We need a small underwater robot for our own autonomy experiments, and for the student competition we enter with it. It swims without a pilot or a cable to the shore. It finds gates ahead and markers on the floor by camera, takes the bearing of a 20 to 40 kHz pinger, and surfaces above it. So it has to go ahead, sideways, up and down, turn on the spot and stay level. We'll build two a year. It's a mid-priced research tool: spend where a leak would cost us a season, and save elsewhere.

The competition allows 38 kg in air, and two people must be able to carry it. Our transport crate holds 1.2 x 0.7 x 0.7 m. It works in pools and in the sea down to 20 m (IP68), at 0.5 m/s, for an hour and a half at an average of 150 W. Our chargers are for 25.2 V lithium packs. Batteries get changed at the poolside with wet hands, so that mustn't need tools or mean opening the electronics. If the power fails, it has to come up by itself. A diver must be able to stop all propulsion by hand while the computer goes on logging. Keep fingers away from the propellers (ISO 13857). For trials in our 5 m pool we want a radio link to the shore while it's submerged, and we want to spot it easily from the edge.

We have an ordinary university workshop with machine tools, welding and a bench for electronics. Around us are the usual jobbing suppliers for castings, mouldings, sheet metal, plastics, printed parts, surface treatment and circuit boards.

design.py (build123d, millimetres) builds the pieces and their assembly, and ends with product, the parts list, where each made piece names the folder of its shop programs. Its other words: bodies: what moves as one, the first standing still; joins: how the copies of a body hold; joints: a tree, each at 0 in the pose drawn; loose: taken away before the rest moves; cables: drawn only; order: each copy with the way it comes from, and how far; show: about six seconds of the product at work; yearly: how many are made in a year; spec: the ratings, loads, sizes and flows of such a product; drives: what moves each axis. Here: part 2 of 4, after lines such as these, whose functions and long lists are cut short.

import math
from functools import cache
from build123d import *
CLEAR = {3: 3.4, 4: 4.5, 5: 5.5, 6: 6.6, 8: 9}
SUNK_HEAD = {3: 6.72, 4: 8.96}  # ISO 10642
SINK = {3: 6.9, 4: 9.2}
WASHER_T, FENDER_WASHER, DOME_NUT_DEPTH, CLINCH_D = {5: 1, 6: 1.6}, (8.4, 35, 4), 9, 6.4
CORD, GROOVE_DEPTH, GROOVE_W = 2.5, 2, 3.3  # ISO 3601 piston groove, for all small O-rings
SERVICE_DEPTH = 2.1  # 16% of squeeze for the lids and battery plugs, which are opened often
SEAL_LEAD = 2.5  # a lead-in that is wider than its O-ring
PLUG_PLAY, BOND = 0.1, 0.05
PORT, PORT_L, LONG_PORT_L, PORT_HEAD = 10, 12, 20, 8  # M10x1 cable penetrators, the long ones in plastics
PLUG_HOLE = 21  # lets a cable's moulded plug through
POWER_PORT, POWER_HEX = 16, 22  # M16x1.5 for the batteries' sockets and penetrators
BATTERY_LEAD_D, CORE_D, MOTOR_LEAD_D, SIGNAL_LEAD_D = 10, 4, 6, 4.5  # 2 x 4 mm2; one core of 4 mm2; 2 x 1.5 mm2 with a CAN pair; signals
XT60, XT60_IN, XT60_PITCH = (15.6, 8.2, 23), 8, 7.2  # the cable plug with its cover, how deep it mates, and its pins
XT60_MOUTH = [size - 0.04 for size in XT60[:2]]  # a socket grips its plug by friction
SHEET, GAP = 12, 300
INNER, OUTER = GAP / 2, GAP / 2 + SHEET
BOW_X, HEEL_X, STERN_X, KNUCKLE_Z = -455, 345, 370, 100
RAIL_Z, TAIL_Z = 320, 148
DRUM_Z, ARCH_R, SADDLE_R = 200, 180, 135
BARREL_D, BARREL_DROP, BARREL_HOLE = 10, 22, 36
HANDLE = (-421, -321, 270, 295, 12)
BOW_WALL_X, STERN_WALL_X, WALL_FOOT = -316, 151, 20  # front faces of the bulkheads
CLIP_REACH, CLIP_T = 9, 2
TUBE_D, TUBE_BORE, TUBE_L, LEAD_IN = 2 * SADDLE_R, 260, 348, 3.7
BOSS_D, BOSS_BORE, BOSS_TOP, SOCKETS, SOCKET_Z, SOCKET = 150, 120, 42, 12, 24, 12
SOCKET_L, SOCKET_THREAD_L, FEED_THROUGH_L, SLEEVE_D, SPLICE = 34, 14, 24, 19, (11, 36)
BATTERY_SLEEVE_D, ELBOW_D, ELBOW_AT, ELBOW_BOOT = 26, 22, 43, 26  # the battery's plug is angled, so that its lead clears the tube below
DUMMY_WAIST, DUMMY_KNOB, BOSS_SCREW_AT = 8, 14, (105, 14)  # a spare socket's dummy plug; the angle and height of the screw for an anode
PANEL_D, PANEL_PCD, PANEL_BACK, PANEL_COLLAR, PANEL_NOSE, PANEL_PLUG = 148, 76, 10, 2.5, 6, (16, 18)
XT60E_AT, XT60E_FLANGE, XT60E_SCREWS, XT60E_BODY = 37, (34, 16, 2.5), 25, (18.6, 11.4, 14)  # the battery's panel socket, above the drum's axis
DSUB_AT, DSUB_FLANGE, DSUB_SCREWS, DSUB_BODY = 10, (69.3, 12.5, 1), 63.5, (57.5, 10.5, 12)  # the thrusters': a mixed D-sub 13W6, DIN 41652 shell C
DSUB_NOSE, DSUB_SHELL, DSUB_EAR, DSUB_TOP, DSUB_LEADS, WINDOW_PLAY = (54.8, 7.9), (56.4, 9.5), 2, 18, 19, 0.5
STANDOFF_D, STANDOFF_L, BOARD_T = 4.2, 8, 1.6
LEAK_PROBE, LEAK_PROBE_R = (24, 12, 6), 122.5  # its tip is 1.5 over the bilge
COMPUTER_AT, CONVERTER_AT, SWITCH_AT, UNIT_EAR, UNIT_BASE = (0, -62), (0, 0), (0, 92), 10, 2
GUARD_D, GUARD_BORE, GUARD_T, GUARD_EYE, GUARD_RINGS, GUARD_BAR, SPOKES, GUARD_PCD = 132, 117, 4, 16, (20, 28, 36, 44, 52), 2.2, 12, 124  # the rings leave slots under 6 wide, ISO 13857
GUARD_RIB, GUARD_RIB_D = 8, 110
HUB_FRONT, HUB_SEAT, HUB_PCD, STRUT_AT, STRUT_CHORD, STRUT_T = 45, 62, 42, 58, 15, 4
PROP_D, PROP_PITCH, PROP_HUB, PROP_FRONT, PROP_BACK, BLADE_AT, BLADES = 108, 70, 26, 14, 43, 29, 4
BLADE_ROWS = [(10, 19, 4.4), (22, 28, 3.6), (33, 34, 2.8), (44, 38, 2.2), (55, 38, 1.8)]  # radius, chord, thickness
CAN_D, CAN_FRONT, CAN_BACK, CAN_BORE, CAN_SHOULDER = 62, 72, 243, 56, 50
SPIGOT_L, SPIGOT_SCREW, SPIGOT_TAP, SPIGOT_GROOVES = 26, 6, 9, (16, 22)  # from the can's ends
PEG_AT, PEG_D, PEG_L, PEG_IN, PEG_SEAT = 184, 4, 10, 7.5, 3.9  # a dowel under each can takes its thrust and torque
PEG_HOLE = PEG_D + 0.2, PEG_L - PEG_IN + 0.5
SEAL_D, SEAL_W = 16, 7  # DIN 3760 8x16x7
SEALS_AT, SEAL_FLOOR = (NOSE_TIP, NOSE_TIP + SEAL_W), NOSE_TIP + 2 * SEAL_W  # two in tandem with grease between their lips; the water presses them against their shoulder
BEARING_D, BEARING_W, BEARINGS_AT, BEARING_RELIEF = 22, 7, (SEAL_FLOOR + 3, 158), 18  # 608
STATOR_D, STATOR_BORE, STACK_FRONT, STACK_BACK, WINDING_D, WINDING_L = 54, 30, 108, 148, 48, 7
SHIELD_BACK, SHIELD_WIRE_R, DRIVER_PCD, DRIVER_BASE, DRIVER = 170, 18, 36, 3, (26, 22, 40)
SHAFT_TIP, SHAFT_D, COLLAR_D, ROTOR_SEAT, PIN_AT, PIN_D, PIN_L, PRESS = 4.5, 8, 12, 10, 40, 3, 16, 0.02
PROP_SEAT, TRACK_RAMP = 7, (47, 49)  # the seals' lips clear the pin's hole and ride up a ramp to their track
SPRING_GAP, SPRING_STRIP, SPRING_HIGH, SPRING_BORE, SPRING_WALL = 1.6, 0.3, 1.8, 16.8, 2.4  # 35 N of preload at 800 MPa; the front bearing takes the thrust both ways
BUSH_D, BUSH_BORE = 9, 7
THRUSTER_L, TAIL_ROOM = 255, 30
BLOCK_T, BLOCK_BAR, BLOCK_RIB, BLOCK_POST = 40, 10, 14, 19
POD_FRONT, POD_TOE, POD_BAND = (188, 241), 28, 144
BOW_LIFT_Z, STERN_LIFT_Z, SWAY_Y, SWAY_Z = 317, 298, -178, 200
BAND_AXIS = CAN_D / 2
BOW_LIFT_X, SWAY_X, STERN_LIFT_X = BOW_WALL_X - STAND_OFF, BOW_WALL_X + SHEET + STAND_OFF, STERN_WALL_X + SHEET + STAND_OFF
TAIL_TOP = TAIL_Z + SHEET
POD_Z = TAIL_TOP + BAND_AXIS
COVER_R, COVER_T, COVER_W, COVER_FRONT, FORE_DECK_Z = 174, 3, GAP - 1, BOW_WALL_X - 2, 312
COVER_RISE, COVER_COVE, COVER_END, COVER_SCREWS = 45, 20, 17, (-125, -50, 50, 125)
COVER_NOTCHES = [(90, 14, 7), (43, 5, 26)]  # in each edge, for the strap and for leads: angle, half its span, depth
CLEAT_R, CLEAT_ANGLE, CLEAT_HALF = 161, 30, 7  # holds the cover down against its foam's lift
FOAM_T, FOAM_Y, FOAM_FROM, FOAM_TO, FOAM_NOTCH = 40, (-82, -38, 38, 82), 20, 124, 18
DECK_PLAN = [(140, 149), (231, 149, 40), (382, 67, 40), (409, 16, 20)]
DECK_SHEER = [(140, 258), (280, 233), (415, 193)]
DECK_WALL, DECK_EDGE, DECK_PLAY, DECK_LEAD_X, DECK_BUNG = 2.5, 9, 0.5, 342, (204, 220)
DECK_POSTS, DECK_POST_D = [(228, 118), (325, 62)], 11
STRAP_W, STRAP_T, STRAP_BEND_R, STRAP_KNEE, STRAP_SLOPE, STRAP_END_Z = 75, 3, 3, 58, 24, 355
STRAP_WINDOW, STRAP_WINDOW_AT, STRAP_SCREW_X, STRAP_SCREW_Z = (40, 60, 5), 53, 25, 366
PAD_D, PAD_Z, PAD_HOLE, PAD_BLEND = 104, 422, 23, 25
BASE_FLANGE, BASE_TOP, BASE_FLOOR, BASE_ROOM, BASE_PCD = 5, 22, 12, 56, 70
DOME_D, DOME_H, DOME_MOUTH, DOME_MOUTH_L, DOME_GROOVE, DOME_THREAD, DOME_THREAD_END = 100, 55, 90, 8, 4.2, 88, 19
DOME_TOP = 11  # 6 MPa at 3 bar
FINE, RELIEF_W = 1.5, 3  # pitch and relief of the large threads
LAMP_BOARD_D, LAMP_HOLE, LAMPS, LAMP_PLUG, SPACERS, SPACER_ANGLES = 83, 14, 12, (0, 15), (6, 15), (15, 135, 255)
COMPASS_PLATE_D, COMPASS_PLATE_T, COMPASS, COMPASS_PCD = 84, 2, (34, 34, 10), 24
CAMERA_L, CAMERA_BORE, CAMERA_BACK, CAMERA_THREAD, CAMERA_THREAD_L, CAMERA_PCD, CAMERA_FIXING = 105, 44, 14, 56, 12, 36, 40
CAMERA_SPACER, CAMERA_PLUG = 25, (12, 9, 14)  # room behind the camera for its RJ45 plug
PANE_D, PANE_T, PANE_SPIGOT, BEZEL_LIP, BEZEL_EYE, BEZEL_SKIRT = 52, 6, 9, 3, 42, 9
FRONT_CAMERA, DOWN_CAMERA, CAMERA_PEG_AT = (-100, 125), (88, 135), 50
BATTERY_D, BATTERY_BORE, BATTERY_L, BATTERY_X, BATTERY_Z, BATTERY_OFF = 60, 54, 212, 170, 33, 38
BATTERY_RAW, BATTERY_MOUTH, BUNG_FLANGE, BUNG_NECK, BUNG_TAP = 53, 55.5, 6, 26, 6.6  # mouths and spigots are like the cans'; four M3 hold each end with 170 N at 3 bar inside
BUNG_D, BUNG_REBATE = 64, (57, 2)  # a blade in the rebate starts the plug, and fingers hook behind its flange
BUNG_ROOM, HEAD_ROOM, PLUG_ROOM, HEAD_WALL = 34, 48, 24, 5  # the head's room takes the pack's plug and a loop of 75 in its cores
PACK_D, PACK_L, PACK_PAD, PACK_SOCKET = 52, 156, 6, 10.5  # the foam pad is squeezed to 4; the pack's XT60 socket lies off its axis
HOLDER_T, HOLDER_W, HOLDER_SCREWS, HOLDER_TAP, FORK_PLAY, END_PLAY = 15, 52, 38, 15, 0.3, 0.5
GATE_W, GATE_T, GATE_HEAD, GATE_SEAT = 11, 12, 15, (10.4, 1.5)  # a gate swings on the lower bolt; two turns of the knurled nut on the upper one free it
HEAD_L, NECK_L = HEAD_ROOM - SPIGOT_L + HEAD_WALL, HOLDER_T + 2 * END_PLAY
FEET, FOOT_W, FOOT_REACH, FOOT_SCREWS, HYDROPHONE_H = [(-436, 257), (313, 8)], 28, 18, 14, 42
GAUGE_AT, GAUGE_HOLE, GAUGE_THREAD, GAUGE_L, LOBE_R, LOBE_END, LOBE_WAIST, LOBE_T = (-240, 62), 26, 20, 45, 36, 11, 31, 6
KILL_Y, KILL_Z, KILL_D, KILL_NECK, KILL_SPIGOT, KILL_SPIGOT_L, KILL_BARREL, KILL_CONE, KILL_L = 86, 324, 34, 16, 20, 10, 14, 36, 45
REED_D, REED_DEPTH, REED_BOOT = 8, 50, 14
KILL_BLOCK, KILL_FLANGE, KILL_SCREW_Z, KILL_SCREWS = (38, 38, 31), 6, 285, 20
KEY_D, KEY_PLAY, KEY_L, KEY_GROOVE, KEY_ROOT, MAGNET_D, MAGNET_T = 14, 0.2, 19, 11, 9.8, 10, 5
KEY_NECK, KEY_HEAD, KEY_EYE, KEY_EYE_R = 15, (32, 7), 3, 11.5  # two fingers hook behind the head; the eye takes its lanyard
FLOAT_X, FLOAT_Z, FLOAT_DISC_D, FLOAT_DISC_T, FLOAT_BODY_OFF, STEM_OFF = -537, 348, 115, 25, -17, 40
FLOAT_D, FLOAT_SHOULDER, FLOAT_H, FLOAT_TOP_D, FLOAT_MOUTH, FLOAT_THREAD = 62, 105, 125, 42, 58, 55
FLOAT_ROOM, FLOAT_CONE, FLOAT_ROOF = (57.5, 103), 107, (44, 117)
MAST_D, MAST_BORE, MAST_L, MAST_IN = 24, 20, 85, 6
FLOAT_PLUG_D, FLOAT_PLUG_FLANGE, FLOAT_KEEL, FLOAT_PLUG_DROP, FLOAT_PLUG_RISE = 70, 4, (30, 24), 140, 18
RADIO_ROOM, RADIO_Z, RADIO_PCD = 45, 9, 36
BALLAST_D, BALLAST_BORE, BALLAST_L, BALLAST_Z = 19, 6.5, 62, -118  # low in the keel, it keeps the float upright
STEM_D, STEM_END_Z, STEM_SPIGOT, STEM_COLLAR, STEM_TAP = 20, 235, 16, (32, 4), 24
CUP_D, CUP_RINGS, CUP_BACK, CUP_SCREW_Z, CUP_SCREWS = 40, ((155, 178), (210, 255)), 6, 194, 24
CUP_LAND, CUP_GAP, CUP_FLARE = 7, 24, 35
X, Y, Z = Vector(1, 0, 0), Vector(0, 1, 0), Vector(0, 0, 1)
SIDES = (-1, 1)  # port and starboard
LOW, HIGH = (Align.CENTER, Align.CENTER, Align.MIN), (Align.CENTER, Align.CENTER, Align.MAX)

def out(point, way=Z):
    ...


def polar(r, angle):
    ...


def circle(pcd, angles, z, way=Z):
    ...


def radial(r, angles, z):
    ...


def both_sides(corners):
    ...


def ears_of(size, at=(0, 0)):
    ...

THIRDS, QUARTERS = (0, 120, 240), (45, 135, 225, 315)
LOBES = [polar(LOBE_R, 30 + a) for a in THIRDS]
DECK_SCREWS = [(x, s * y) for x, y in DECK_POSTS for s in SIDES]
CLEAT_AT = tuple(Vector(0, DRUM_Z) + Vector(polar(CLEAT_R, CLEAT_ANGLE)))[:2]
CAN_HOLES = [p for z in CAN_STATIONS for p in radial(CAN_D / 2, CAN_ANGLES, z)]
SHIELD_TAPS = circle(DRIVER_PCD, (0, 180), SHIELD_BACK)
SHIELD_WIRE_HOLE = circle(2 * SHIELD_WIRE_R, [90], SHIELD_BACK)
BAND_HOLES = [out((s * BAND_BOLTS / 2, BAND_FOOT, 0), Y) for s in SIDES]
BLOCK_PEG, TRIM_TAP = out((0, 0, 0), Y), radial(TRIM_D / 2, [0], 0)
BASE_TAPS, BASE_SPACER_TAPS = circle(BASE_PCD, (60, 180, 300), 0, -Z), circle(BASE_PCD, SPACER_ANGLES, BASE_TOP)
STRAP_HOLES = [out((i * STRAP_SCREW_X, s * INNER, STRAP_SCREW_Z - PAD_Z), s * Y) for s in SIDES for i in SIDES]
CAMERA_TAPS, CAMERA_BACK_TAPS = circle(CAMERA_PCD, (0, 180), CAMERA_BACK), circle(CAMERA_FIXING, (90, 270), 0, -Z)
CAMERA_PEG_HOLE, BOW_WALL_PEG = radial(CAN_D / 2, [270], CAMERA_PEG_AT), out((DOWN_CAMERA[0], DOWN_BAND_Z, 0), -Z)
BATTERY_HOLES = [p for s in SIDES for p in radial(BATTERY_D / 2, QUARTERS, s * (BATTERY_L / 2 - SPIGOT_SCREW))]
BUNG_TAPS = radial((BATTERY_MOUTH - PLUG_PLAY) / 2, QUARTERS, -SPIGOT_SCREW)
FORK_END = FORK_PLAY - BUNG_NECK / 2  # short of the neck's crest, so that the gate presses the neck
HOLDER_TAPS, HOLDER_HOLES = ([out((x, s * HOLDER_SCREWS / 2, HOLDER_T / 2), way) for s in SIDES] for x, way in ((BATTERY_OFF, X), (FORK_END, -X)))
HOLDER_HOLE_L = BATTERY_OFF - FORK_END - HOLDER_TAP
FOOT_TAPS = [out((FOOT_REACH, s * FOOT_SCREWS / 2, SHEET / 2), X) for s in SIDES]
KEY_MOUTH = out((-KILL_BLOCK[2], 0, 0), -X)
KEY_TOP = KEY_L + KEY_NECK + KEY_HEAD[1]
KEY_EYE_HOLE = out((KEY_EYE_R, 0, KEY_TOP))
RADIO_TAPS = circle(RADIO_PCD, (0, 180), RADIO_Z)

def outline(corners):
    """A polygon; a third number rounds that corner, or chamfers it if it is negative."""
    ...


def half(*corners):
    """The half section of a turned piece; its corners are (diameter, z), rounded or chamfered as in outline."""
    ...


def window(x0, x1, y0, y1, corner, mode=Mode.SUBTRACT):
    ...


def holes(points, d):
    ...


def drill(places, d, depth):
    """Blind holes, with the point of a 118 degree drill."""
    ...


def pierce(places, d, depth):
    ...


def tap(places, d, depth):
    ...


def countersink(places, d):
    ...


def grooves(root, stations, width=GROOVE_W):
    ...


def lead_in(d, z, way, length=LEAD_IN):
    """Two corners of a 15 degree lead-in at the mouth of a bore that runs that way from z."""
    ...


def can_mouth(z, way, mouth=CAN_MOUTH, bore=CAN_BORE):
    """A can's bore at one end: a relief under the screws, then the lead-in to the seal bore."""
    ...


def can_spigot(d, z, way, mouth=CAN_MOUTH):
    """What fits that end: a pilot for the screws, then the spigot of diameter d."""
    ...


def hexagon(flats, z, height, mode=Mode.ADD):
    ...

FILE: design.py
@cache
def make_guard():
    with BuildPart() as guard:
        with BuildSketch():
            Circle(GUARD_D / 2)
            Circle(GUARD_BORE / 2, mode=Mode.SUBTRACT)
            for r in sorted(GUARD_RINGS, reverse=True):
                Circle(r + GUARD_BAR / 2)
                Circle(r - GUARD_BAR / 2, mode=Mode.SUBTRACT)
            with PolarLocations(GUARD_PCD / 4, SPOKES):
                Rectangle(GUARD_PCD / 2, GUARD_BAR)
            Circle(PROP_HUB / 2)
            holes([(0, 0)], GUARD_EYE)
            holes([polar(GUARD_PCD / 2, a) for a in QUARTERS], 3.2)
        extrude(amount=GUARD_T)
        with BuildSketch():
            with PolarLocations(GUARD_RIB_D / 4, SPOKES):
                Rectangle(GUARD_RIB_D / 2, GUARD_BAR)
            Circle(PROP_HUB / 2)
            holes([(0, 0)], GUARD_EYE)
        extrude(amount=GUARD_RIB)
    return guard.part


@cache
def make_right_propeller():
    with BuildPart() as blade:
        for r, chord, thickness in BLADE_ROWS:
            with BuildSketch(Plane.YZ.offset(r)):
                with Locations((0, BLADE_AT)):
                    SlotOverall(chord, thickness, rotation=math.degrees(math.atan(PROP_PITCH / (2 * math.pi * r))))
        loft()
        Cylinder(PROP_D / 2, PROP_BACK, align=LOW, mode=Mode.INTERSECT)
    with BuildPart() as propeller:
        bore = PROP_SEAT + 0.2
        revolve(half((bore, PROP_FRONT), (PROP_HUB, PROP_FRONT, 5), (PROP_HUB, PROP_BACK), (bore, PROP_BACK, -0.5)), Axis.Z)
        with PolarLocations(0, BLADES):
            add(blade.part)
        with Locations((0, 0, PIN_AT - PIN_D / 2)):
            Box(PIN_L + 0.6, PIN_D + 0.4, PROP_BACK, align=LOW, mode=Mode.SUBTRACT)  # shuts the drive pin in
    return propeller.part


@cache
def make_left_propeller():
    right = make_right_propeller()
    with BuildPart() as propeller:
        add(right)
        mirror(about=Plane.XZ, mode=Mode.REPLACE)
    return propeller.part


# ---------------------------------------------------------------- covers

COVER_CREST = Vector(0, DRUM_Z) + Vector(polar(COVER_R, 90 + COVER_RISE))
COVER_RAMP = (COVER_CREST.Y - FORE_DECK_Z - COVER_COVE * (1 - math.cos(math.radians(COVER_RISE)))) / math.sin(math.radians(COVER_RISE))
COVER_COVE_X = COVER_CREST.X - polar(COVER_RAMP, COVER_RISE)[0] - polar(COVER_COVE, COVER_RISE)[1]


def sector(r0, r1, start, end):
    """Part of a ring about the drum's axis, drawn as (x, z)."""
    with BuildSketch() as sketch:
        with BuildLine():
            arcs = [CenterArc((0, DRUM_Z), r, start, end - start) for r in (r0, r1)]
            for t in (0, 1):
                Line(arcs[0] @ t, arcs[1] @ t)
        make_face()
    return sketch.sketch


@cache
def make_top_cover():
    with BuildPart() as cover:
        with BuildSketch(Plane.XZ):
            with BuildLine():
                ends = []
                for under in (0, COVER_T):
                    deck = Line((COVER_FRONT, FORE_DECK_Z - under), (COVER_COVE_X, FORE_DECK_Z - under))
                    cove = JernArc(deck @ 1, deck % 1, COVER_COVE + under, COVER_RISE)
                    ramp = PolarLine(cove @ 1, COVER_RAMP, COVER_RISE)
                    crown = JernArc(ramp @ 1, ramp % 1, COVER_R - under, COVER_END - 90 - COVER_RISE)
                    ends.append((deck @ 0, crown @ 1))
                for pair in zip(*ends):
                    Line(*pair)
            make_face()
        extrude(amount=COVER_W / 2, both=True)
        for angle, spread, depth in COVER_NOTCHES:
            notch = sector(SADDLE_R, ARCH_R, angle - spread, angle + spread)
            for s in SIDES:
                extrude(Plane.XZ.offset(s * COVER_W / 2) * notch, depth, both=True, mode=Mode.SUBTRACT)
        pierce([out((BOW_WALL_X + SHEET / 2, y, FORE_DECK_Z)) for y in COVER_SCREWS], CLEAR[4], COVER_T)
        pierce([out((0, 0, DRUM_Z + COVER_R))], PLUG_HOLE, 2 * COVER_T)
    return cover.part


@cache
def make_buoyancy_rib():
    """Closed-cell PVC foam of 100 kg/m3; it carries the cover on the drum."""
    ring = sector(TUBE_D / 2, COVER_R - COVER_T, FOAM_FROM, FOAM_TO)
    with BuildPart() as rib:
        with BuildSketch():
            add(ring)
            with Locations((0, DRUM_Z + TUBE_D / 2)):
                SlotOverall(2 * FOAM_NOTCH, FOAM_NOTCH + 8, rotation=90, mode=Mode.SUBTRACT)
        extrude(amount=FOAM_T)
    return rib.part


@cache
def make_cover_cleat():
    face = sector(2 * CLEAT_R - COVER_R + COVER_T, COVER_R - COVER_T, CLEAT_ANGLE - CLEAT_HALF, CLEAT_ANGLE + CLEAT_HALF)
    with BuildPart() as cleat:
        extrude(face, SHEET, dir=Z)
        pierce([out((*CLEAT_AT, SHEET))], 5, SHEET)
    return cleat.part


def deck_body(inset):
    """The stern deck's outer form, or the room inside it."""
    plan = outline(both_sides(DECK_PLAN))
    with BuildPart() as deck:
        with BuildSketch(Plane.XY.offset(TAIL_TOP - inset)):
            add(plan)
            if inset:
                offset(amount=-inset)
        extrude(amount=DRUM_Z)
        with BuildSketch(Plane.XZ):
            with BuildLine():
                sheer = ThreePointArc(*[(x, z - inset) for x, z in DECK_SHEER])
                Polyline(sheer @ 1, ((sheer @ 1).X, 0), ((sheer @ 0).X, 0), sheer @ 0)
            make_face()
        extrude(amount=GAP, both=True, mode=Mode.INTERSECT)
        top = deck.faces().sort_by(Axis.Z)[-1]
        fillet([e for e in top.edges() if e.center().X > DECK_PLAN[0][0] + 10], DECK_EDGE - inset)
    return deck.part


@cache
def make_stern_deck():
    form, room = deck_body(0), deck_body(DECK_WALL)
    with BuildPart() as deck:
        with Locations(*[(*p, TAIL_TOP) for p in DECK_SCREWS]):
            Cylinder(DECK_POST_D / 2, DRUM_Z, align=LOW)
        with Locations((DECK_LEAD_X, 0, DECK_BUNG[0])):
            Cylinder(PLUG_HOLE / 2 + DECK_WALL, DRUM_Z, align=LOW)
        add(form, mode=Mode.INTERSECT)
        add(form.cut(room))
        with BuildSketch(Plane.XZ):
            with Locations((0, DRUM_Z)):
                Circle(COVER_R + DECK_PLAY)
                Rectangle(2 * (COVER_R + DECK_PLAY), DRUM_Z, align=(Align.CENTER, Align.MAX))
        extrude(amount=GAP, both=True, mode=Mode.SUBTRACT)
        with BuildSketch(Plane.XY.offset(TAIL_TOP)):
            with Locations((STERN_LIFT_X, 0)):
                Circle(GUARD_D / 2 + DECK_PLAY)
                Rectangle(GUARD_D, GUARD_D / 3, align=(Align.MAX, Align.CENTER))
            with Locations((DECK_LEAD_X, 0)):
                Circle(PLUG_HOLE / 2)
        extrude(amount=DRUM_Z, mode=Mode.SUBTRACT)
        pierce([out((*p, TAIL_TOP), -Z) for p in DECK_SCREWS], 3.4, 16)
    return deck.part


# ---------------------------------------------------------------- beacon

STRAP_DROP = (INNER - STRAP_KNEE) * math.tan(math.radians(STRAP_SLOPE))


def strap_face(length):
    """The strap seen from above, or laid flat: a bar with a round pad in its middle."""
    with BuildSketch() as face:
        Rectangle(STRAP_W, length)
        Circle(PAD_D / 2)
        fillet([v for v in face.vertices() if 1 < abs(v.Y) < PAD_D / 2], PAD_BLEND)
        holes([(0, 0)], PAD_HOLE)
        holes([tuple(p.position)[:2] for p in BASE_TAPS], CLEAR[4])
    return face.sketch


@cache
def make_beacon_strap():
    def line(under):
        knee, hip = (under * math.tan(math.radians(a / 2)) for a in (STRAP_SLOPE, 90 - STRAP_SLOPE))
        r = STRAP_BEND_R + STRAP_T - under
        right = [(STRAP_KNEE - knee, -under, r), (INNER - under, -STRAP_DROP - hip, r), (INNER - under, STRAP_END_Z - PAD_Z)]
        return [*[(-c[0], *c[1:]) for c in reversed(right)], *right]

    profile, plan = Plane.YZ * outline(line(0) + line(STRAP_T)[::-1]), strap_face(GAP + 2)
    with BuildPart() as strap:
        extrude(profile, PAD_D, both=True)
        extrude(plan, PAD_D, both=True, mode=Mode.INTERSECT)
        for turn in (0, 180):
            with BuildSketch(Rot(0, 0, turn) * Pos(0, STRAP_KNEE) * Rot(-STRAP_SLOPE, 0, 0) * Pos(0, STRAP_WINDOW_AT)):
                RectangleRounded(*STRAP_WINDOW)
            extrude(amount=-STRAP_T, mode=Mode.SUBTRACT)
        pierce(STRAP_HOLES, CLINCH_D, STRAP_T)
    return strap.part


@cache
def make_beacon_base():
    neck, step = DOME_MOUTH - PLUG_PLAY, BASE_FLANGE + DOME_MOUTH_L - 0.5
    with BuildPart() as base:
        revolve(half((SOCKET, 0), (PAD_D, 0, -0.8), (PAD_D, BASE_FLANGE, -1), (neck, BASE_FLANGE), (neck, step, -0.4), (DOME_THREAD, step), (DOME_THREAD, BASE_TOP, -1),
                     (BASE_ROOM, BASE_TOP, -0.5), (BASE_ROOM, BASE_FLOOR, 1), (SOCKET, BASE_FLOOR)), Axis.Z)
        grooves(DOME_MOUTH - 2 * GROOVE_DEPTH, [BASE_FLANGE + DOME_GROOVE])
        grooves(DOME_THREAD - 2.4, [step + RELIEF_W / 2], RELIEF_W)
        tap(BASE_TAPS, 4, 11)
        tap(BASE_SPACER_TAPS, 3, 8)
    return base.part


def cup_bore(mouth, thread, end, relief, relief_end):
    """Down to the mouth of a cup that screws on over an O-ring: relief, thread, seal bore, lead-in."""
    return [(thread - FINE, relief_end), (relief, relief_end), (relief, end), (thread, end), (thread, DOME_MOUTH_L), (mouth, DOME_MOUTH_L), *lead_in(mouth, 0, 1, SEAL_LEAD)[::-1]]


@cache
def make_beacon_cover():
    roof = DOME_H - DOME_TOP
    with BuildPart() as cover:
        revolve(half((DOME_D, 0), (DOME_D, DOME_H, 2), (0, DOME_H), (0, roof), (DOME_THREAD - FINE, roof, 2),
                     *cup_bore(DOME_MOUTH, DOME_THREAD, DOME_THREAD_END, DOME_THREAD + 0.6, DOME_THREAD_END + RELIEF_W)), Axis.Z)
    return cover.part


@cache
def make_lamp_board():
    with BuildPart() as board:
        with BuildSketch():
            Circle(LAMP_BOARD_D / 2)
            holes([(0, 0)], LAMP_HOLE)
            holes([polar(BASE_PCD / 2, a) for a in SPACER_ANGLES], 3.2)
        extrude(amount=BOARD_T)
    return board.part


@cache
def make_compass_plate():
    with BuildPart() as plate:
        with BuildSketch():
            Circle(COMPASS_PLATE_D / 2)
            holes([polar(BASE_PCD / 2, a) for a in SPACER_ANGLES] + [(s * COMPASS_PCD / 2, 0) for s in SIDES], CLEAR[3])
        extrude(amount=COMPASS_PLATE_T)
    return plate.part


# ---------------------------------------------------------------- cameras, batteries, sensors

@cache
def make_camera_can():
    step = CAMERA_L - CAMERA_THREAD_L
    with BuildPart() as can:
        revolve(half((PORT, 0), (CAN_D, 0, -1), (CAN_D, step), (CAMERA_THREAD, step), (CAMERA_THREAD, CAMERA_L, -1), *lead_in(CAMERA_BORE, CAMERA_L, -1, SEAL_LEAD),
                     (CAMERA_BORE, CAMERA_BACK), (PORT, CAMERA_BACK)), Axis.Z)
        grooves(CAMERA_THREAD - 2.4, [step + RELIEF_W / 2], RELIEF_W)
        tap(CAMERA_TAPS, 3, 7)
        tap(CAMERA_BACK_TAPS, 4, 9.5)
        drill(CAMERA_PEG_HOLE, *PEG_HOLE)
    return can.part


@cache
def make_camera_window():
    spigot = CAMERA_BORE - PLUG_PLAY
    with BuildPart() as pane:
        revolve(half((0, -PANE_SPIGOT), (spigot, -PANE_SPIGOT, -0.6), (spigot, 0), (PANE_D, 0), (PANE_D, PANE_T, -0.5), (0, PANE_T)), Axis.Z)
        grooves(CAMERA_BORE - 2 * GROOVE_DEPTH, [-PANE_SPIGOT / 2])
    return pane.part


@cache
def make_camera_bezel():
    relief, top = PANE_T - RELIEF_W - 1, PANE_T + BEZEL_LIP
    with BuildPart() as bezel:
        revolve(half((CAMERA_THREAD, -BEZEL_SKIRT), (CAN_D, -BEZEL_SKIRT, -0.5), (CAN_D, top, -1.5), (BEZEL_EYE, top, -1), (BEZEL_EYE, PANE_T), (CAMERA_THREAD - FINE, PANE_T),
                     (CAMERA_THREAD - FINE, relief + RELIEF_W), (CAMERA_THREAD + 0.6, relief + RELIEF_W), (CAMERA_THREAD + 0.6, relief), (CAMERA_THREAD, relief)), Axis.Z)
    return bezel.part


@cache
def make_battery_tube():
    end = BATTERY_L / 2
    mouth = lambda s: can_mouth(s * end, -s, BATTERY_MOUTH, BATTERY_BORE)
    with BuildPart() as tube:
        revolve(half((BATTERY_D, -end), (BATTERY_D, end), *mouth(1), *mouth(-1)[::-1]), Axis.Z)
        pierce(BATTERY_HOLES, CLEAR[3], 4)
        countersink(BATTERY_HOLES, 3)
    return tube.part


def battery_end(room, port, *shoulder):
    """Shuts the tube, whose end lies on z = 0: a hollow spigot, a flange, that shoulder, and a neck with its port."""
    floor, top, (land, gap) = room - SPIGOT_L, shoulder[-1][1] + NECK_L, BUNG_REBATE
    with BuildPart() as end:
        revolve(half((port, floor), (BUNG_ROOM, floor, 1), (BUNG_ROOM, -SPIGOT_L, -0.5), *can_spigot(BATTERY_BORE - PLUG_PLAY, 0, -1, BATTERY_MOUTH)[::-1], (land, 0), (land, gap),
                     (BUNG_D, gap), (BUNG_D, BUNG_FLANGE, -0.5), *shoulder, (BUNG_NECK, top, -0.5), (port, top)), Axis.Z)
        grooves(BATTERY_BORE - 2 * SERVICE_DEPTH, [-z for z in SPIGOT_GROOVES])
        tap(BUNG_TAPS, 3, BUNG_TAP)
    return end.part


@cache
def make_battery_plug():
    return battery_end(PLUG_ROOM, PORT, (BUNG_NECK, BUNG_FLANGE))


@cache
def make_battery_head():
    d = BUNG_ROOM + 2 * HEAD_WALL
    return battery_end(HEAD_ROOM, POWER_PORT, (d, BUNG_FLANGE, 1), (d, HEAD_L, 3), (BUNG_NECK, HEAD_L))


def d_face(width, reach, bore):
    with BuildSketch() as face:
        Circle(width / 2)
        Rectangle(reach, width, align=(Align.MIN, Align.CENTER))
        Circle(bore / 2, mode=Mode.SUBTRACT)
    return face.sketch


@cache
def make_battery_holder():
    """A fork that opens outboard; the neck's axis is z, and the side plate lies at +x."""
    slot, seat = (BUNG_NECK + FORK_PLAY) / 2, -FORK_PLAY / 2
    with BuildPart() as holder:
        with BuildSketch():
            add(outline(both_sides([(seat, slot), (FORK_END, slot, -1), (FORK_END, HOLDER_W / 2, 2), (BATTERY_OFF, HOLDER_W / 2)])))
            holes([(seat, 0)], 2 * slot)
        extrude(amount=HOLDER_T)
        pierce(HOLDER_TAPS, 5, HOLDER_TAP + 2)
        drill(HOLDER_HOLES, CLEAR[5], HOLDER_HOLE_L)
    return holder.part


@cache
def make_battery_gate():
    """It swings about z and hooks over the upper bolt; the knurled nut's collar sits in a seat, so that a slack nut still holds it shut."""
    hook, (seat, depth) = (0, HOLDER_SCREWS), GATE_SEAT
    with BuildPart() as gate:
        with BuildSketch():
            with Locations((0, HOLDER_SCREWS / 2)):
                SlotCenterToCenter(HOLDER_SCREWS, GATE_W, rotation=90)
            with Locations(hook):
                Circle(GATE_HEAD / 2)
            holes([(0, 0)], CLEAR[5])
            with BuildLine(mode=Mode.PRIVATE):
                swing = CenterArc((0, 0), HOLDER_SCREWS, 90, -20)
            SlotArc(swing, CLEAR[5], mode=Mode.SUBTRACT)
        extrude(amount=GATE_T / 2, both=True)
        pierce([out((*hook, s * GATE_T / 2), s * Z) for s in SIDES], seat, depth)
    return gate.part


@cache
def make_hydrophone_foot():
    with BuildPart() as foot:
        extrude(d_face(FOOT_W, FOOT_REACH, 6), SHEET)
        tap(FOOT_TAPS, 4, 10)
    return foot.part


@cache
def make_sensor_flange():
    with BuildPart() as flange:
        with BuildSketch() as face:
            Circle(LOBE_WAIST)
            with PolarLocations(LOBE_R / 2, 3, 30):
                SlotCenterToCenter(LOBE_R, 2 * LOBE_END)
            fillet([v for v in face.vertices() if abs(math.hypot(v.X, v.Y) - LOBE_WAIST) < 0.01 and min(math.dist((v.X, v.Y), p) for p in LOBES) < 15], 8)
            holes([(0, 0)], GAUGE_THREAD + 0.5)
            holes(LOBES, CLEAR[4])
        extrude(amount=LOBE_T)
        countersink([out((*p, LOBE_T)) for p in LOBES], 4)
    return flange.part


@cache
def make_kill_switch_body():
    with BuildPart() as body:
        revolve(half((0, -KILL_SPIGOT_L), (KILL_SPIGOT, -KILL_SPIGOT_L, -0.5), (KILL_SPIGOT, 0), (KILL_D, 0, -1), (KILL_D, KILL_BARREL, 10), (KILL_NECK, KILL_CONE),
                     (KILL_NECK, KILL_L, -0.5), (0, KILL_L)), Axis.Z)
        drill([out((0, 0, KILL_L))], REED_D + 0.1, REED_DEPTH + 0.5)
    return body.part


@cache
def make_kill_switch_holder():
    """Its back lies on x = 0; the key's magnet lies in line with the reed switch."""
    width, height, depth = KILL_BLOCK
    drop = KILL_Z - KILL_SCREW_Z
    with BuildPart() as holder:
        with BuildSketch(Plane.YZ):
            window(-width / 2, width / 2, -drop - 10, 0, 5, Mode.ADD)
            holes([(s * KILL_SCREWS / 2, -drop) for s in SIDES], CLEAR[5])
        extrude(amount=-KILL_FLANGE)
        with BuildSketch(Plane.YZ):
            RectangleRounded(width, height, 8)
        extrude(amount=-depth)
        pierce([out((0, 0, 0), X)], KILL_SPIGOT + 0.2, KILL_SPIGOT_L + 0.3)
        pierce([KEY_MOUTH], KEY_D + KEY_PLAY, KEY_L)
        with Locations(KEY_MOUTH):
            Cone(KEY_D / 2, KEY_D / 2 + 0.8, 2.5, align=HIGH, mode=Mode.SUBTRACT)
        pierce([out((KEY_L - depth - 2, 0, -height / 2), -Z)], 4, height / 2)  # vent
    return holder.part


@cache
def make_kill_key():
    head, neck = KEY_HEAD[0], KEY_L + KEY_NECK
    with BuildPart() as key:
        revolve(half((MAGNET_D + 0.1, 0), (KEY_D, 0, -0.4), (KEY_D, neck, 2), (head, neck, -0.5), (head, KEY_TOP, 2), (0, KEY_TOP), (0, MAGNET_T), (MAGNET_D + 0.1, MAGNET_T)), Axis.Z)
        grooves(KEY_ROOT, [KEY_GROOVE])
        pierce([KEY_EYE_HOLE], KEY_EYE, KEY_HEAD[1])
    return key.part

# ---------------------------------------------------------------- radio float

@cache
def make_float_disc():
    """Rigid closed-cell PVC foam of 100 kg/m3."""
    with BuildPart() as disc:
        with BuildSketch():
            Circle(FLOAT_DISC_D / 2)
            holes([(FLOAT_BODY_OFF, 0)], FLOAT_MOUTH + 0.3)
            holes([(STEM_OFF, 0)], STEM_SPIGOT + 0.1)
        extrude(amount=FLOAT_DISC_T)
    return disc.part


@cache
def make_float_body():
    with BuildPart() as body:
        revolve(half((FLOAT_D, 0), (FLOAT_D, FLOAT_SHOULDER, 8), (FLOAT_TOP_D, FLOAT_H, 2), (MAST_D + 0.1, FLOAT_H), (MAST_D + 0.1, FLOAT_H - MAST_IN), (MAST_BORE, FLOAT_H - MAST_IN),
                     (MAST_BORE, FLOAT_ROOF[1]), FLOAT_ROOF, (FLOAT_THREAD - FINE, FLOAT_CONE), *cup_bore(FLOAT_MOUTH, FLOAT_THREAD, FLOAT_PLUG_RISE + 1, *FLOAT_ROOM)), Axis.Z)
    return body.part


@cache
def make_float_plug():
    shank, step, top = FLOAT_MOUTH - PLUG_PLAY, FLOAT_DISC_T + DOME_MOUTH_L - 0.5, FLOAT_DISC_T + FLOAT_PLUG_RISE
    with BuildPart() as plug:
        revolve(half((PORT - 1, -FLOAT_PLUG_DROP), (FLOAT_KEEL[1], -FLOAT_PLUG_DROP, 2), (FLOAT_KEEL[0], -FLOAT_PLUG_FLANGE, 3), (FLOAT_PLUG_D, -FLOAT_PLUG_FLANGE, -1), (FLOAT_PLUG_D, 0),
                     (shank, 0), (shank, step, -0.4), (FLOAT_THREAD, step), (FLOAT_THREAD, top, -1), (RADIO_ROOM, top, -0.5), (RADIO_ROOM, RADIO_Z),
                     (BALLAST_D + 0.2, RADIO_Z), (BALLAST_D + 0.2, BALLAST_Z), (PORT - 1, BALLAST_Z)), Axis.Z)
        grooves(FLOAT_MOUTH - 2 * GROOVE_DEPTH, [FLOAT_DISC_T + DOME_GROOVE])
        grooves(FLOAT_THREAD - 2.4, [step + RELIEF_W / 2], RELIEF_W)
        pierce([out((0, 0, -FLOAT_PLUG_DROP), -Z)], PORT, FLOAT_PLUG_DROP + BALLAST_Z)
        tap(RADIO_TAPS, 3, 9)
    return plug.part


@cache
def make_float_ballast():
    with BuildPart() as ballast:
        revolve(half((BALLAST_BORE, 0), (BALLAST_D, 0, -0.5), (BALLAST_D, BALLAST_L, -0.5), (BALLAST_BORE, BALLAST_L)), Axis.Z)
    return ballast.part


@cache
def make_float_mast():
    with BuildPart() as mast:
        revolve(half((0, 0), (MAST_D, 0, -0.5), (MAST_D, MAST_L, 4), (0, MAST_L)), Axis.Z)
        drill([out((0, 0, 0), -Z)], MAST_BORE, MAST_L - 10)
    return mast.part


@cache
def make_float_stem():
    length, top, (collar, thick) = FLOAT_Z - STEM_END_Z, FLOAT_DISC_T - 0.3, STEM_COLLAR
    with BuildPart() as stem:
        revolve(half((0, -length), (STEM_D, -length, -1.5), (STEM_D, -thick, 2), (collar, -thick), (collar, 0), (STEM_SPIGOT, 0), (STEM_SPIGOT, top, -0.5), (0, top)), Axis.Z)
        tap([out((0, 0, top))], 8, STEM_TAP)
    return stem.part


@cache
def make_float_socket():
    """Its back lies on x = 0. The float's weight leans the stem on a lip in front and a heel behind. Its lift tips it the other way, where the socket is open,
    so that it can't cock. The lower ring is the eye for a tow line."""
    reach, top = BOW_X - SHEET - FLOAT_X - STEM_OFF, CUP_RINGS[1][1]
    heel, back = STEM_END_Z + CUP_LAND, STEM_D / 2 + 0.5 - reach
    front = [(-reach, STEM_END_Z), (-reach, top - CUP_LAND), (-reach - CUP_D, top - CUP_LAND), (-reach - CUP_D, STEM_END_Z)]
    flare = [(-reach, heel), (back, heel), (back + (top - heel) * math.tan(math.radians(CUP_FLARE)), top), (-reach, top)]
    ring = Pos(-reach, 0) * d_face(CUP_D, reach, STEM_D / 2)
    with BuildPart() as socket:
        with BuildSketch(Plane.YZ):
            with Locations((0, CUP_RINGS[0][0])):
                Rectangle(CUP_D, CUP_RINGS[1][1] - CUP_RINGS[0][0], align=(Align.CENTER, Align.MIN))
            holes([(s * CUP_SCREWS / 2, CUP_SCREW_Z) for s in SIDES], CLEAR[5])
        extrude(amount=-CUP_BACK)
        for low, high in CUP_RINGS:
            extrude(Pos(0, 0, low) * ring, high - low)
        mouth = out((-reach, 0, top))
        pierce([mouth], STEM_D + 0.5, top - STEM_END_Z)
        with Locations(mouth):
            Cone(STEM_D / 2, STEM_D / 2 + 1.5, 1.5, align=HIGH, mode=Mode.SUBTRACT)
        for opening in (front, flare):
            extrude(Plane.XZ * outline(opening), CUP_GAP / 2, both=True, mode=Mode.SUBTRACT)
    return socket.part


# ---------------------------------------------------------------- bought parts

def shank(d, length):
    return [(0, -length), (d, -length, -0.1 * d), (d, 0)]


@cache
def make_cap_screw(d, length):
    head, key = {3: (5.5, 2.5), 4: (7, 3), 5: (8.5, 4), 6: (10, 5), 8: (13, 6)}[d]
    with BuildPart() as screw:
        revolve(half(*shank(d, length), (head, 0), (head, d, -0.1 * d), (0, d)), Axis.Z)
        hexagon(key, 0.45 * d, d, Mode.SUBTRACT)
    return screw.part


@cache
def make_button_screw(d, length):
    head, key = {3: (5.7, 2), 4: (7.6, 2.5), 5: (9.5, 3), 6: (10.5, 4), 8: (14, 5)}[d]
    with BuildPart() as screw:
        revolve(half(*shank(d, length), (head, 0), (head, 0.55 * d, 0.45 * d), (0, 0.55 * d)), Axis.Z)
        hexagon(key, 0.2 * d, d, Mode.SUBTRACT)
    return screw.part


@cache
def make_sunk_screw(d, length):
    head = SUNK_HEAD[d]
    with BuildPart() as screw:
        revolve(half(*shank(d, length)[:2], (d, (d - head) / 2), (head, 0), (0, 0)), Axis.Z)
        hexagon(0.65 * d, -0.45 * d, d, Mode.SUBTRACT)
    return screw.part


@cache
def make_tapping_screw(d, length):
    head, high = 1.9 * d, 0.83 * d
    with BuildPart() as screw:
        revolve(half((0, -length), (0.2 * d, -length), (d, 0.8 * d - length), (d, 0), (head, 0), (head, high, 0.4 * d), (0, high)), Axis.Z)
        with Locations(*[Pos(0, 0, high / 2) * Rot(0, 0, a) for a in (0, 90)]):
            Box(d, 0.22 * d, d, align=LOW, mode=Mode.SUBTRACT)
    return screw.part


@cache
def make_hex_bolt(length):
    with BuildPart() as bolt:
        revolve(half(*shank(5, length), (0, 0)), Axis.Z)
        hexagon(8, 0, 3.5)
    return bolt.part


@cache
def make_set_screw(d, length):
    with BuildPart() as screw:
        revolve(half(*shank(d, length), (0, 0)), Axis.Z)
        hexagon(d / 2, -0.6 * d, d, Mode.SUBTRACT)
    return screw.part


@cache
def make_ring(bore, outside, height):
    with BuildPart() as ring:
        revolve(half((bore, 0), (outside, 0), (outside, height), (bore, height)), Axis.Z)
    return ring.part


@cache
def make_pin(d, length):
    with BuildPart() as pin:
        revolve(half((0, 0), (d, 0, -0.3), (d, length, -0.3), (0, length)), Axis.Z)
    return pin.part


@cache
def make_o_ring(bore, cord=CORD):
    with BuildPart() as ring:
        Torus((bore + cord) / 2, cord / 2)
    return ring.part


@cache
def make_lock_nut(d):
    flats, height, top = {5: (8, 4.7, 6.2), 6: (10, 5.2, 7)}[d]
    with BuildPart() as nut:
        hexagon(flats, 0, height)
        revolve(half((0, height), (0.94 * flats, height), (0.8 * flats, top), (0, top)), Axis.Z)
        Hole(d / 2)
    return nut.part


@cache
def make_knurled_nut():
    with BuildPart() as nut:
        revolve(half((5, 0), (10, 0), (10, 6.5), (20, 6.5, -0.4), (20, 11.5, -0.4), (5, 11.5)), Axis.Z)
    return nut.part


@cache
def make_dome_nut():
    with BuildPart() as nut:
        hexagon(10, 0, 4.8)
        revolve(half((0, 4.8), (9.5, 4.8), (9.5, 10.5, 4.5), (0, 10.5)), Axis.Z)
        Cylinder(3, DOME_NUT_DEPTH, align=LOW, mode=Mode.SUBTRACT)
    return nut.part


@cache
def make_thin_nut():
    with BuildPart() as nut:
        hexagon(30, 0, 10)
        Hole(GAUGE_THREAD / 2)
    return nut.part


@cache
def make_clinch_nut():
    with BuildPart() as nut:
        revolve(half((5, -0.9), (CLINCH_D, -0.9), (CLINCH_D, 0), (8.7, 0), (8.7, 2), (5, 2)), Axis.Z)
    return nut.part


@cache
def make_wave_spring():
    with BuildPart() as spring:
        for start in (0, 180):
            for angle in range(start, start + 181, 15):
                rise = (SPRING_HIGH - SPRING_STRIP) * (1 - math.cos(math.radians(3 * angle))) / 2
                with BuildSketch(Plane.XZ.rotated((0, 0, angle))):
                    with Locations((SPRING_BORE / 2, rise)):
                        Rectangle(SPRING_WALL, SPRING_STRIP, align=Align.MIN)
            loft(ruled=True)
    return spring.part


@cache
def make_barrel_nut():
    with BuildPart() as nut:
        Cylinder(BARREL_D / 2, SHEET, align=LOW)
        pierce([out((0, BARREL_D / 2, SHEET / 2), Y)], 6, BARREL_D)
        with Locations((0, 0, 0), (0, 0, SHEET)):
            Box(1.2, BARREL_D, 2, mode=Mode.SUBTRACT)
    return nut.part


@cache
def make_spacer(length):
    with BuildPart() as spacer:
        hexagon(5.5, 0, length)
        Cylinder(1.5, 6, align=HIGH)
        pierce([out((0, 0, length))], 3, min(length - 1, 8))
    return spacer.part


@cache
def make_stator():
    d, front, back = STATOR_D, STACK_FRONT - WINDING_L, STACK_BACK + WINDING_L
    with BuildPart() as stator:
        revolve(half((STATOR_BORE, STACK_FRONT), (STATOR_BORE + 2, STACK_FRONT), (STATOR_BORE + 2, front, 2), (WINDING_D, front, 3), (WINDING_D, STACK_FRONT), (d, STACK_FRONT),
                     (d, STACK_BACK), (WINDING_D, STACK_BACK), (WINDING_D, back, 3), (STATOR_BORE + 2, back, 2), (STATOR_BORE + 2, STACK_BACK), (STATOR_BORE, STACK_BACK)), Axis.Z)
    return stator.part


@cache
def make_shaft_seal():
    with BuildPart() as seal:
        revolve(half((SEAL_D + 0.2, SEAL_W), (SHAFT_D + 1, SEAL_W), (SHAFT_D - 0.3, 2), (SHAFT_D + 1, 0.8), (SHAFT_D + 3, 0.8), (SHAFT_D + 3, 5), (SEAL_D - 3, 5), (SEAL_D - 3, 0), (SEAL_D + 0.2, 0)), Axis.Z)
    return seal.part


@cache
def make_wire_bush():
    length = SHIELD_BACK - BEARINGS_AT[1]
    with BuildPart() as bush:
        revolve(half((BUSH_BORE, -length), (BUSH_D + 0.3, -length), (BUSH_D + 0.3, 0), (BUSH_D + 2, 0), (BUSH_D + 2, 1.5), (BUSH_BORE, 1.5, 0.8)), Axis.Z)
    return bush.part


@cache
def make_motor_driver():
    with BuildPart() as driver:
        with BuildSketch():
            SlotCenterToCenter(DRIVER_PCD - 12, DRIVER[1])
            holes([(s * DRIVER_PCD / 2, 0) for s in SIDES], CLEAR[3])
        extrude(amount=DRIVER_BASE)
        Box(*DRIVER, align=LOW)
    return driver.part


@cache
def make_penetrator(length):
    with BuildPart() as gland:
        hexagon(14, 0, 4)
        revolve(half((0, 4), (13, 4), (10, PORT_HEAD), (0, PORT_HEAD)), Axis.Z)
        Cylinder(PORT / 2, length, align=HIGH)
        Hole(3.6)
    return gland.part


@cache
def make_battery_penetrator():
    with BuildPart() as gland:
        hexagon(POWER_HEX, 0, 5)
        revolve(half((0, 5), (20, 5), (14, 12), (0, 12)), Axis.Z)
        Cylinder(POWER_PORT / 2, LONG_PORT_L, align=HIGH)
        Hole(BATTERY_LEAD_D / 2 + 0.1)
    return gland.part


def plug_back(spare=False):
    """A moulded plug behind its sleeve: a boot for the cable, or a dummy plug's waist and knob."""
    boot = [(SLEEVE_D - 10, SOCKET_L - 4), (SLEEVE_D - 10, SOCKET_L)]
    knob = [(DUMMY_WAIST, SOCKET_L - 7), (DUMMY_WAIST, SOCKET_L - 4), (DUMMY_KNOB, SOCKET_L - 2.5), (DUMMY_KNOB, SOCKET_L, 1)]
    return [(SLEEVE_D, 19, -0.8), (SLEEVE_D - 4, 19), (SLEEVE_D - 4, 24), *(knob if spare else boot), (0, SOCKET_L)]


@cache
def make_socket(length, spare=False):
    """A wet-mate bulkhead socket with its moulded plug, drawn as one piece."""
    with BuildPart() as socket:
        Cylinder(SOCKET / 2, length, align=HIGH)
        hexagon(18, 0, 5)
        revolve(half((0, 5), (16, 5), (16, 8), (SLEEVE_D, 8, -0.8), *plug_back(spare)), Axis.Z)
    return socket.part


@cache
def make_battery_socket():
    """A wet-mate power socket with its angled plug, whose lead leaves toward -x, drawn as one piece."""
    with BuildPart() as socket:
        Cylinder(POWER_PORT / 2, SOCKET_THREAD_L, align=HIGH)
        hexagon(POWER_HEX, 0, 6)
        revolve(half((0, 6), (ELBOW_D - 1, 6), (ELBOW_D - 1, 10), (BATTERY_SLEEVE_D, 10, -0.8), (BATTERY_SLEEVE_D, 30, -0.8), (ELBOW_D, 30),
                     (ELBOW_D, ELBOW_AT + ELBOW_D / 2, 3), (0, ELBOW_AT + ELBOW_D / 2)), Axis.Z)
        with Locations(out((0, 0, ELBOW_AT), -X)):
            Cone(ELBOW_D / 2 - 2, BATTERY_LEAD_D / 2 + 1, ELBOW_BOOT, align=LOW)
    return socket.part


@cache
def make_inner_plug():
    depth = FEED_THROUGH_L - SHEET + 1
    with BuildPart() as plug:
        revolve(half((0, depth), (SOCKET, depth), (SOCKET, 0), (SLEEVE_D, 0, -0.8), *plug_back()), Axis.Z)
    return plug.part


@cache
def make_panel_socket():
    with BuildPart() as socket:
        Cylinder(SOCKET / 2, PANEL_BACK, align=HIGH)
        hexagon(15, 0, PANEL_COLLAR)
        Cylinder(PORT / 2, PANEL_COLLAR + PANEL_NOSE, align=LOW)
    return socket.part


@cache
def make_panel_plug():
    (d, top), floor = PANEL_PLUG, PANEL_COLLAR + PANEL_NOSE + 1
    with BuildPart() as plug:
        revolve(half((0, floor), (PORT, floor), (PORT, PANEL_COLLAR), (d, PANEL_COLLAR, -0.5), (d, top - 4, -0.5), (PORT, top - 4), (PORT - 2, top), (0, top)), Axis.Z)
    return plug.part


def slab(size, z, height, corner=2, mode=Mode.ADD):
    with BuildSketch(Plane.XY.offset(z)) as sketch:
        RectangleRounded(*size[:2], corner)
    extrude(sketch.sketch, height, mode=mode)


def ears(flange, apart, z, thickness):
    slab(flange, z, thickness)
    pierce([out((s * apart / 2, 0, z + thickness)) for s in SIDES], 3.2, thickness)


@cache
def make_xt60_plug():
    with BuildPart() as plug:
        slab(XT60, -XT60_IN, XT60[2])
    return plug.part


@cache
def make_xt60_socket():
    with BuildPart() as socket:
        ears(XT60E_FLANGE, XT60E_SCREWS, 0, XT60E_FLANGE[2])
        slab(XT60E_BODY, 0, -XT60E_BODY[2])
        slab(XT60_MOUTH, XT60E_FLANGE[2], -XT60_IN, mode=Mode.SUBTRACT)
    return socket.part


@cache
def make_dsub_socket():
    with BuildPart() as socket:
        ears(DSUB_FLANGE, DSUB_SCREWS, 0, DSUB_FLANGE[2])
        slab(DSUB_BODY, 0, -DSUB_BODY[2])
        slab(DSUB_NOSE, DSUB_FLANGE[2], SPACERS[0])
    return socket.part


@cache
def make_dsub_plug():
    """Its ears lie on the jack posts; its back is potted over the three leads."""
    seat = DSUB_FLANGE[2] + SPACERS[0]
    with BuildPart() as plug:
        ears(DSUB_FLANGE, DSUB_SCREWS, seat, DSUB_EAR)
        slab(DSUB_BODY, seat, DSUB_TOP - seat)
        slab(DSUB_SHELL, seat, 0.5 - SPACERS[0], 2.8)
        slab(DSUB_NOSE, seat, -SPACERS[0], mode=Mode.SUBTRACT)
    return plug.part


@cache
def make_battery_pack():
    with BuildPart() as pack:
        add(make_pin(PACK_D, PACK_L))
        with BuildSketch():
            with Locations((0, PACK_SOCKET)):
                RectangleRounded(*XT60_MOUTH, 2)
        extrude(amount=XT60_IN, mode=Mode.SUBTRACT)
    return pack.part


@cache
def make_vacuum_valve():
    with BuildPart() as valve:
        Cylinder(SOCKET / 2, SOCKET_THREAD_L, align=HIGH)
        hexagon(18, 0, 5)
        revolve(half((0, 5), (18, 5), (16, 24), (8, 24), (8, 32), (0, 32)), Axis.Z)
    return valve.part


@cache
def make_valve_cap():
    with BuildPart() as cap:
        revolve(half((8, 0), (14, 0), (14, 4), (11, 5), (11, 20, 3), (0, 20), (0, 9), (8, 9)), Axis.Z)
    return cap.part


@cache
def make_relief_valve():
    with BuildPart() as valve:
        hexagon(14, 0, 6)
        Cylinder(PORT / 2, LONG_PORT_L, align=HIGH)
    return valve.part


@cache
def make_unit(size):
    """A cased electronic unit on a base with two ears."""
    with BuildPart() as unit:
        with BuildSketch():
            RectangleRounded(size[0] + 2 * UNIT_EAR, size[1] / 2, 3)
            holes(ears_of(size), CLEAR[3])
        extrude(amount=UNIT_BASE)
        Box(*size, align=LOW)
    return unit.part


@cache
def make_leak_probe():
    with BuildPart() as probe:
        Box(*LEAK_PROBE, align=HIGH)
    return probe.part


@cache
def make_compass():
    with BuildPart() as compass:
        Box(*COMPASS, align=HIGH)
        pierce([out((s * COMPASS_PCD / 2, 0, 0)) for s in SIDES], 3, 6)
    return compass.part


@cache
def make_camera():
    with BuildPart() as camera:
        with BuildSketch():
            Circle(CAMERA_BORE / 2 - 0.3)
            holes([(s * CAMERA_PCD / 2, 0) for s in SIDES], CLEAR[3])
        extrude(amount=3)
        Box(29, 29, 32, align=LOW)
        Box(*CAMERA_PLUG, align=HIGH)
        revolve(half((0, 32), (22, 32), (22, 40), (28, 40), (28, 55), (22, 55), (20, 53), (0, 53)), Axis.Z)
    return camera.part


@cache
def make_radio():
    with BuildPart() as radio:
        with BuildSketch():
            Circle(22)
            holes([(s * RADIO_PCD / 2, 0) for s in SIDES], CLEAR[3])
        extrude(amount=3)
        Box(26, 34, 72, align=LOW)
        revolve(half((0, 72), (10, 72), (7, 200, 2), (0, 200)), Axis.Z)
    return radio.part


@cache
def make_hydrophone():
    with BuildPart() as hydrophone:
        revolve(half((0, -SHEET), (6, -SHEET), (6, 0), (21, 0), (21, 26, 3), (8, 36), (6, HYDROPHONE_H), (0, HYDROPHONE_H)), Axis.Z)
    return hydrophone.part


@cache
def make_depth_sensor():
    with BuildPart() as sensor:
        revolve(half((0, -GAUGE_L), (12, -GAUGE_L), (GAUGE_THREAD, 10 - GAUGE_L), (GAUGE_THREAD, 0), (44, 0), (44, 7, 3), (12, 7), (10, 4), (0, 4)), Axis.Z)
    return sensor.part


@cache
def make_reed_switch():
    with BuildPart() as reed:
        revolve(half((0, -REED_DEPTH), (REED_D, -REED_DEPTH), (REED_D, 0), (13, 0), (9, REED_BOOT), (0, REED_BOOT)), Axis.Z)
    return reed.part


@cache
def make_cable_clip():
    with BuildPart() as clip:
        with BuildSketch(Plane.YZ):
            Polygon((5, 0), (5, CLIP_T), (-CLIP_REACH, CLIP_T), (-CLIP_REACH, 0), align=None)
            with Locations((-CLIP_REACH, 3.6)):
                Circle(3.6)
                Circle(2.2, mode=Mode.SUBTRACT)
        extrude(amount=5, both=True)
        pierce([out((0, 0, CLIP_T))], CLEAR[4], CLIP_T)
    return clip.part


@cache
def make_cable_tie():
    bar = RAIL_Z - HANDLE[3]
    with BuildPart() as tie:
        with BuildSketch():
            RectangleRounded(SHEET + 2.6, bar + 2.6, 1.5)
            with Locations((SHEET / 2 + 4.5, 0)):
                Circle(4)
                Circle(2.6, mode=Mode.SUBTRACT)
            Rectangle(SHEET, bar, mode=Mode.SUBTRACT)
        extrude(amount=2.4, both=True)
    return tie.part


# ---------------------------------------------------------------- where the copies stand, step by step as they are fitted

# Screws in metal are set with thread locker; those in plastics are tightened to 1 N m at most, and the band bolts to 1 N m above their lock nuts' running torque
# Every O-ring is drawn as fitted, stretched by about 2%, and goes in with silicone grease; the room between each shaft's two seals is packed with it
AT, JOINS, MOVING = {}, [], {}


def copies(piece, *places):
    known = AT.setdefault(piece, [])
    known += places
    return [f"{piece}-{k + 1}" for k in range(len(known) - len(places), len(known))]


def along(place, way=Z):
    return (place * Pos(way)).position - place.position


def put(names, way=None, travel=40):
    return {"put": names} if way is None else {"put": names, "from": [round(v, 6) for v in way], "travel": travel}


def fit(piece, places, travel=40, way=Z, join=None):
    """Copies that each come in along their own axis."""
    steps = {}
    for name, place in zip(copies(piece, *places), places):
        direction = along(place, way)
        steps.setdefault(tuple(round(v, 3) for v in direction), put([], direction, travel))["put"].append(name)
        JOINS.extend([[name, *join]] if join else [])
    return list(steps.values())


def first(piece, place):
    return [put(copies(piece, place))]


def last(piece):
    return f"{piece}-{len(AT[piece])}"


def group(name, steps, way=None, travel=40):
    return [{"group": name, "steps": steps}, put([f"@{name}"], way, travel)]


def lifted(places, by):
    return [p * Pos(0, 0, by) for p in places]


def sunk(places, d):
    return lifted(places, (SUNK_HEAD[d] - SINK[d]) / 2)


def washered(screw, places, d=6):
    return [*fit(f"Washer M{d}", places), *fit(screw, lifted(places, WASHER_T[d]), 105)]


def frame(origin, z_way, y_way=Z):
    return Location(Plane(origin, x_dir=y_way.cross(z_way), z_dir=z_way))


def on_side(side, x, z, y=OUTER):
    """On a side plate's outer face, looking outboard."""
    return frame((x, side * y, z), side * Y)


def inside(side, points):
    return [out((x, side * INNER, z), -side * Y) for x, z in points]


def plate_at(side):
    return frame((0, OUTER if side > 0 else -INNER, 0), -Y)


def rim(side, angle, r, y=TUBE_L / 2 + SOCKET_Z):
    """A point r from the drum's axis, at an angle from aft over the top."""
    x, z = polar(r, angle)
    return Vector(x, side * y, DRUM_Z + z)


FLIP = Rot(180, 0, 0)
THRUSTERS = {
    "bow lift": (frame((BOW_LIFT_X, 0, BOW_LIFT_Z), -Z, -X), "Right"),
    "sway": (frame((SWAY_X, SWAY_Y, SWAY_Z), Y, X), "Right"),
    "stern lift": (frame((STERN_LIFT_X, 0, STERN_LIFT_Z), -Z, X), "Left"),
    "port drive": (frame((POD_FRONT[0], -POD_FRONT[1], POD_Z), Vector(polar(1, POD_TOE))), "Left"),
    "starboard drive": (frame((*POD_FRONT, POD_Z), Vector(polar(1, -POD_TOE))), "Right"),
}
CAMERAS = {"front camera": frame((BOW_WALL_X, *FRONT_CAMERA), -X, Y), "down camera": frame((BOW_WALL_X - BAND_AXIS, *DOWN_CAMERA), -Z, -X)}
TUBE = frame((0, 0, DRUM_Z), Y)
MOTORS = {}


def thruster(name):
    at, hand = THRUSTERS[name]
    aft, station = along(at), lambda z: at * Pos(0, 0, z)

    steps = first("Can", at)
    can = last("Can")
    shield = first("Bearing shield", at)
    JOINS.append([last("Bearing shield"), can, "glue"])
    shield += [*fit("Wave spring", [station(BEARINGS_AT[1] + BEARING_W)], 30, -Z), *fit("Motor driver", [station(SHIELD_BACK)]),
               *fit("Wire bush", [at * p for p in SHIELD_WIRE_HOLE], 50, Z, (last("Bearing shield"), "press")),
               *fit("Screw M3x10", lifted([at * p for p in SHIELD_TAPS], DRIVER_BASE), 60)]
    steps += [*group(f"{name} shield", shield, -aft, 150), *fit("Stator", [at], 100, -Z, (can, "glue"))]
    shaft = [*first("Shaft", at), *fit("Rotor", [station(STACK_FRONT)], 70, Z, (last("Shaft"), "press"))]
    for z, way in zip(BEARINGS_AT[::-1], (aft, -aft)):
        shaft.append(put(copies("Bearing outer ring", station(z)) + copies("Bearing inner ring", station(z)), way, 80))
        JOINS.append([last("Bearing inner ring"), last("Shaft"), "press"])
        MOVING.setdefault(name, []).append(last("Bearing inner ring"))
    steps += group(f"{name} shaft", shaft, -aft, 110)
    nose = [*first("Nose", at), *[step for z in SEALS_AT[::-1] for step in fit("Shaft seal", [station(z)], 25, -Z, (last("Nose"), "press"))],
            *fit("Can O-ring", [station(CAN_FRONT + z) for z in SPIGOT_GROOVES])]
    JOINS.append([last("Bearing outer ring"), last("Nose"), "glue"])
    tail = [*first("Tail cap", at), *fit("Long penetrator", [station(THRUSTER_L)]), *fit("Can O-ring", [station(CAN_BACK - z) for z in SPIGOT_GROOVES], 40, -Z)]
    steps += [*group(f"{name} nose", nose, -aft, 110), *group(f"{name} tail", tail, aft), *fit("Can screw", sunk([at * p for p in CAN_HOLES], 3), 15),
              *fit("Duct", [at], 100, -Z), *fit("Screw M3x12", [at * p for p in circle(HUB_PCD, THIRDS, HUB_SEAT, -Z)], 80),
              {"put": copies("Drive pin", at * radial(-PIN_L / 2, [0], PIN_AT)[0]), "path": [list(along(at, X) * PIN_L), list(aft * -60)]},
              *fit(f"{hand} propeller", [at], 50, -Z), *fit("Washer M6", [station(PROP_FRONT) * FLIP])]
    MOVING[name] += [last(p) for p in ("Shaft", "Rotor", "Drive pin", f"{hand} propeller", "Washer M6")]
    steps += [*fit("Propeller nut", [station(PROP_FRONT - WASHER_T[6]) * FLIP]), *fit("Guard", [at], 20, -Z),
              *fit("Guard screw", [at * p for p in circle(GUARD_PCD, QUARTERS, 0, -Z)], 20)]
    MOVING[name].append(last("Propeller nut"))
    MOTORS[name] = [last("Stator"), last("Rotor")]
    return steps


def banded(name, steps, at, station, peg, base):
    """A thruster or camera is laid on a dowel in its plate or block, and a band is bolted down over it."""
    seat, block = at * Pos(0, -BAND_AXIS, station), base == "Thruster block"
    heads, nuts = [seat * p for p in BAND_HOLES], [seat * out((p.position.X, -SHEET - BLOCK_T * block, 0), -Y) for p in BAND_HOLES]
    return [*fit("Thruster block", [seat] * block, 40, Y), *fit("Can dowel", lifted([at * Pos(0, -BAND_AXIS, peg) * BLOCK_PEG], -PEG_IN), 20, Z, (last(base), "press")),
            *group(name, steps, along(at, Y), 150), *fit("Band", [seat], 70, Y), *washered("Block bolt" if block else "Band bolt", heads),
            *fit("Washer M6", nuts), *fit("Lock nut", lifted(nuts, WASHER_T[6]))]
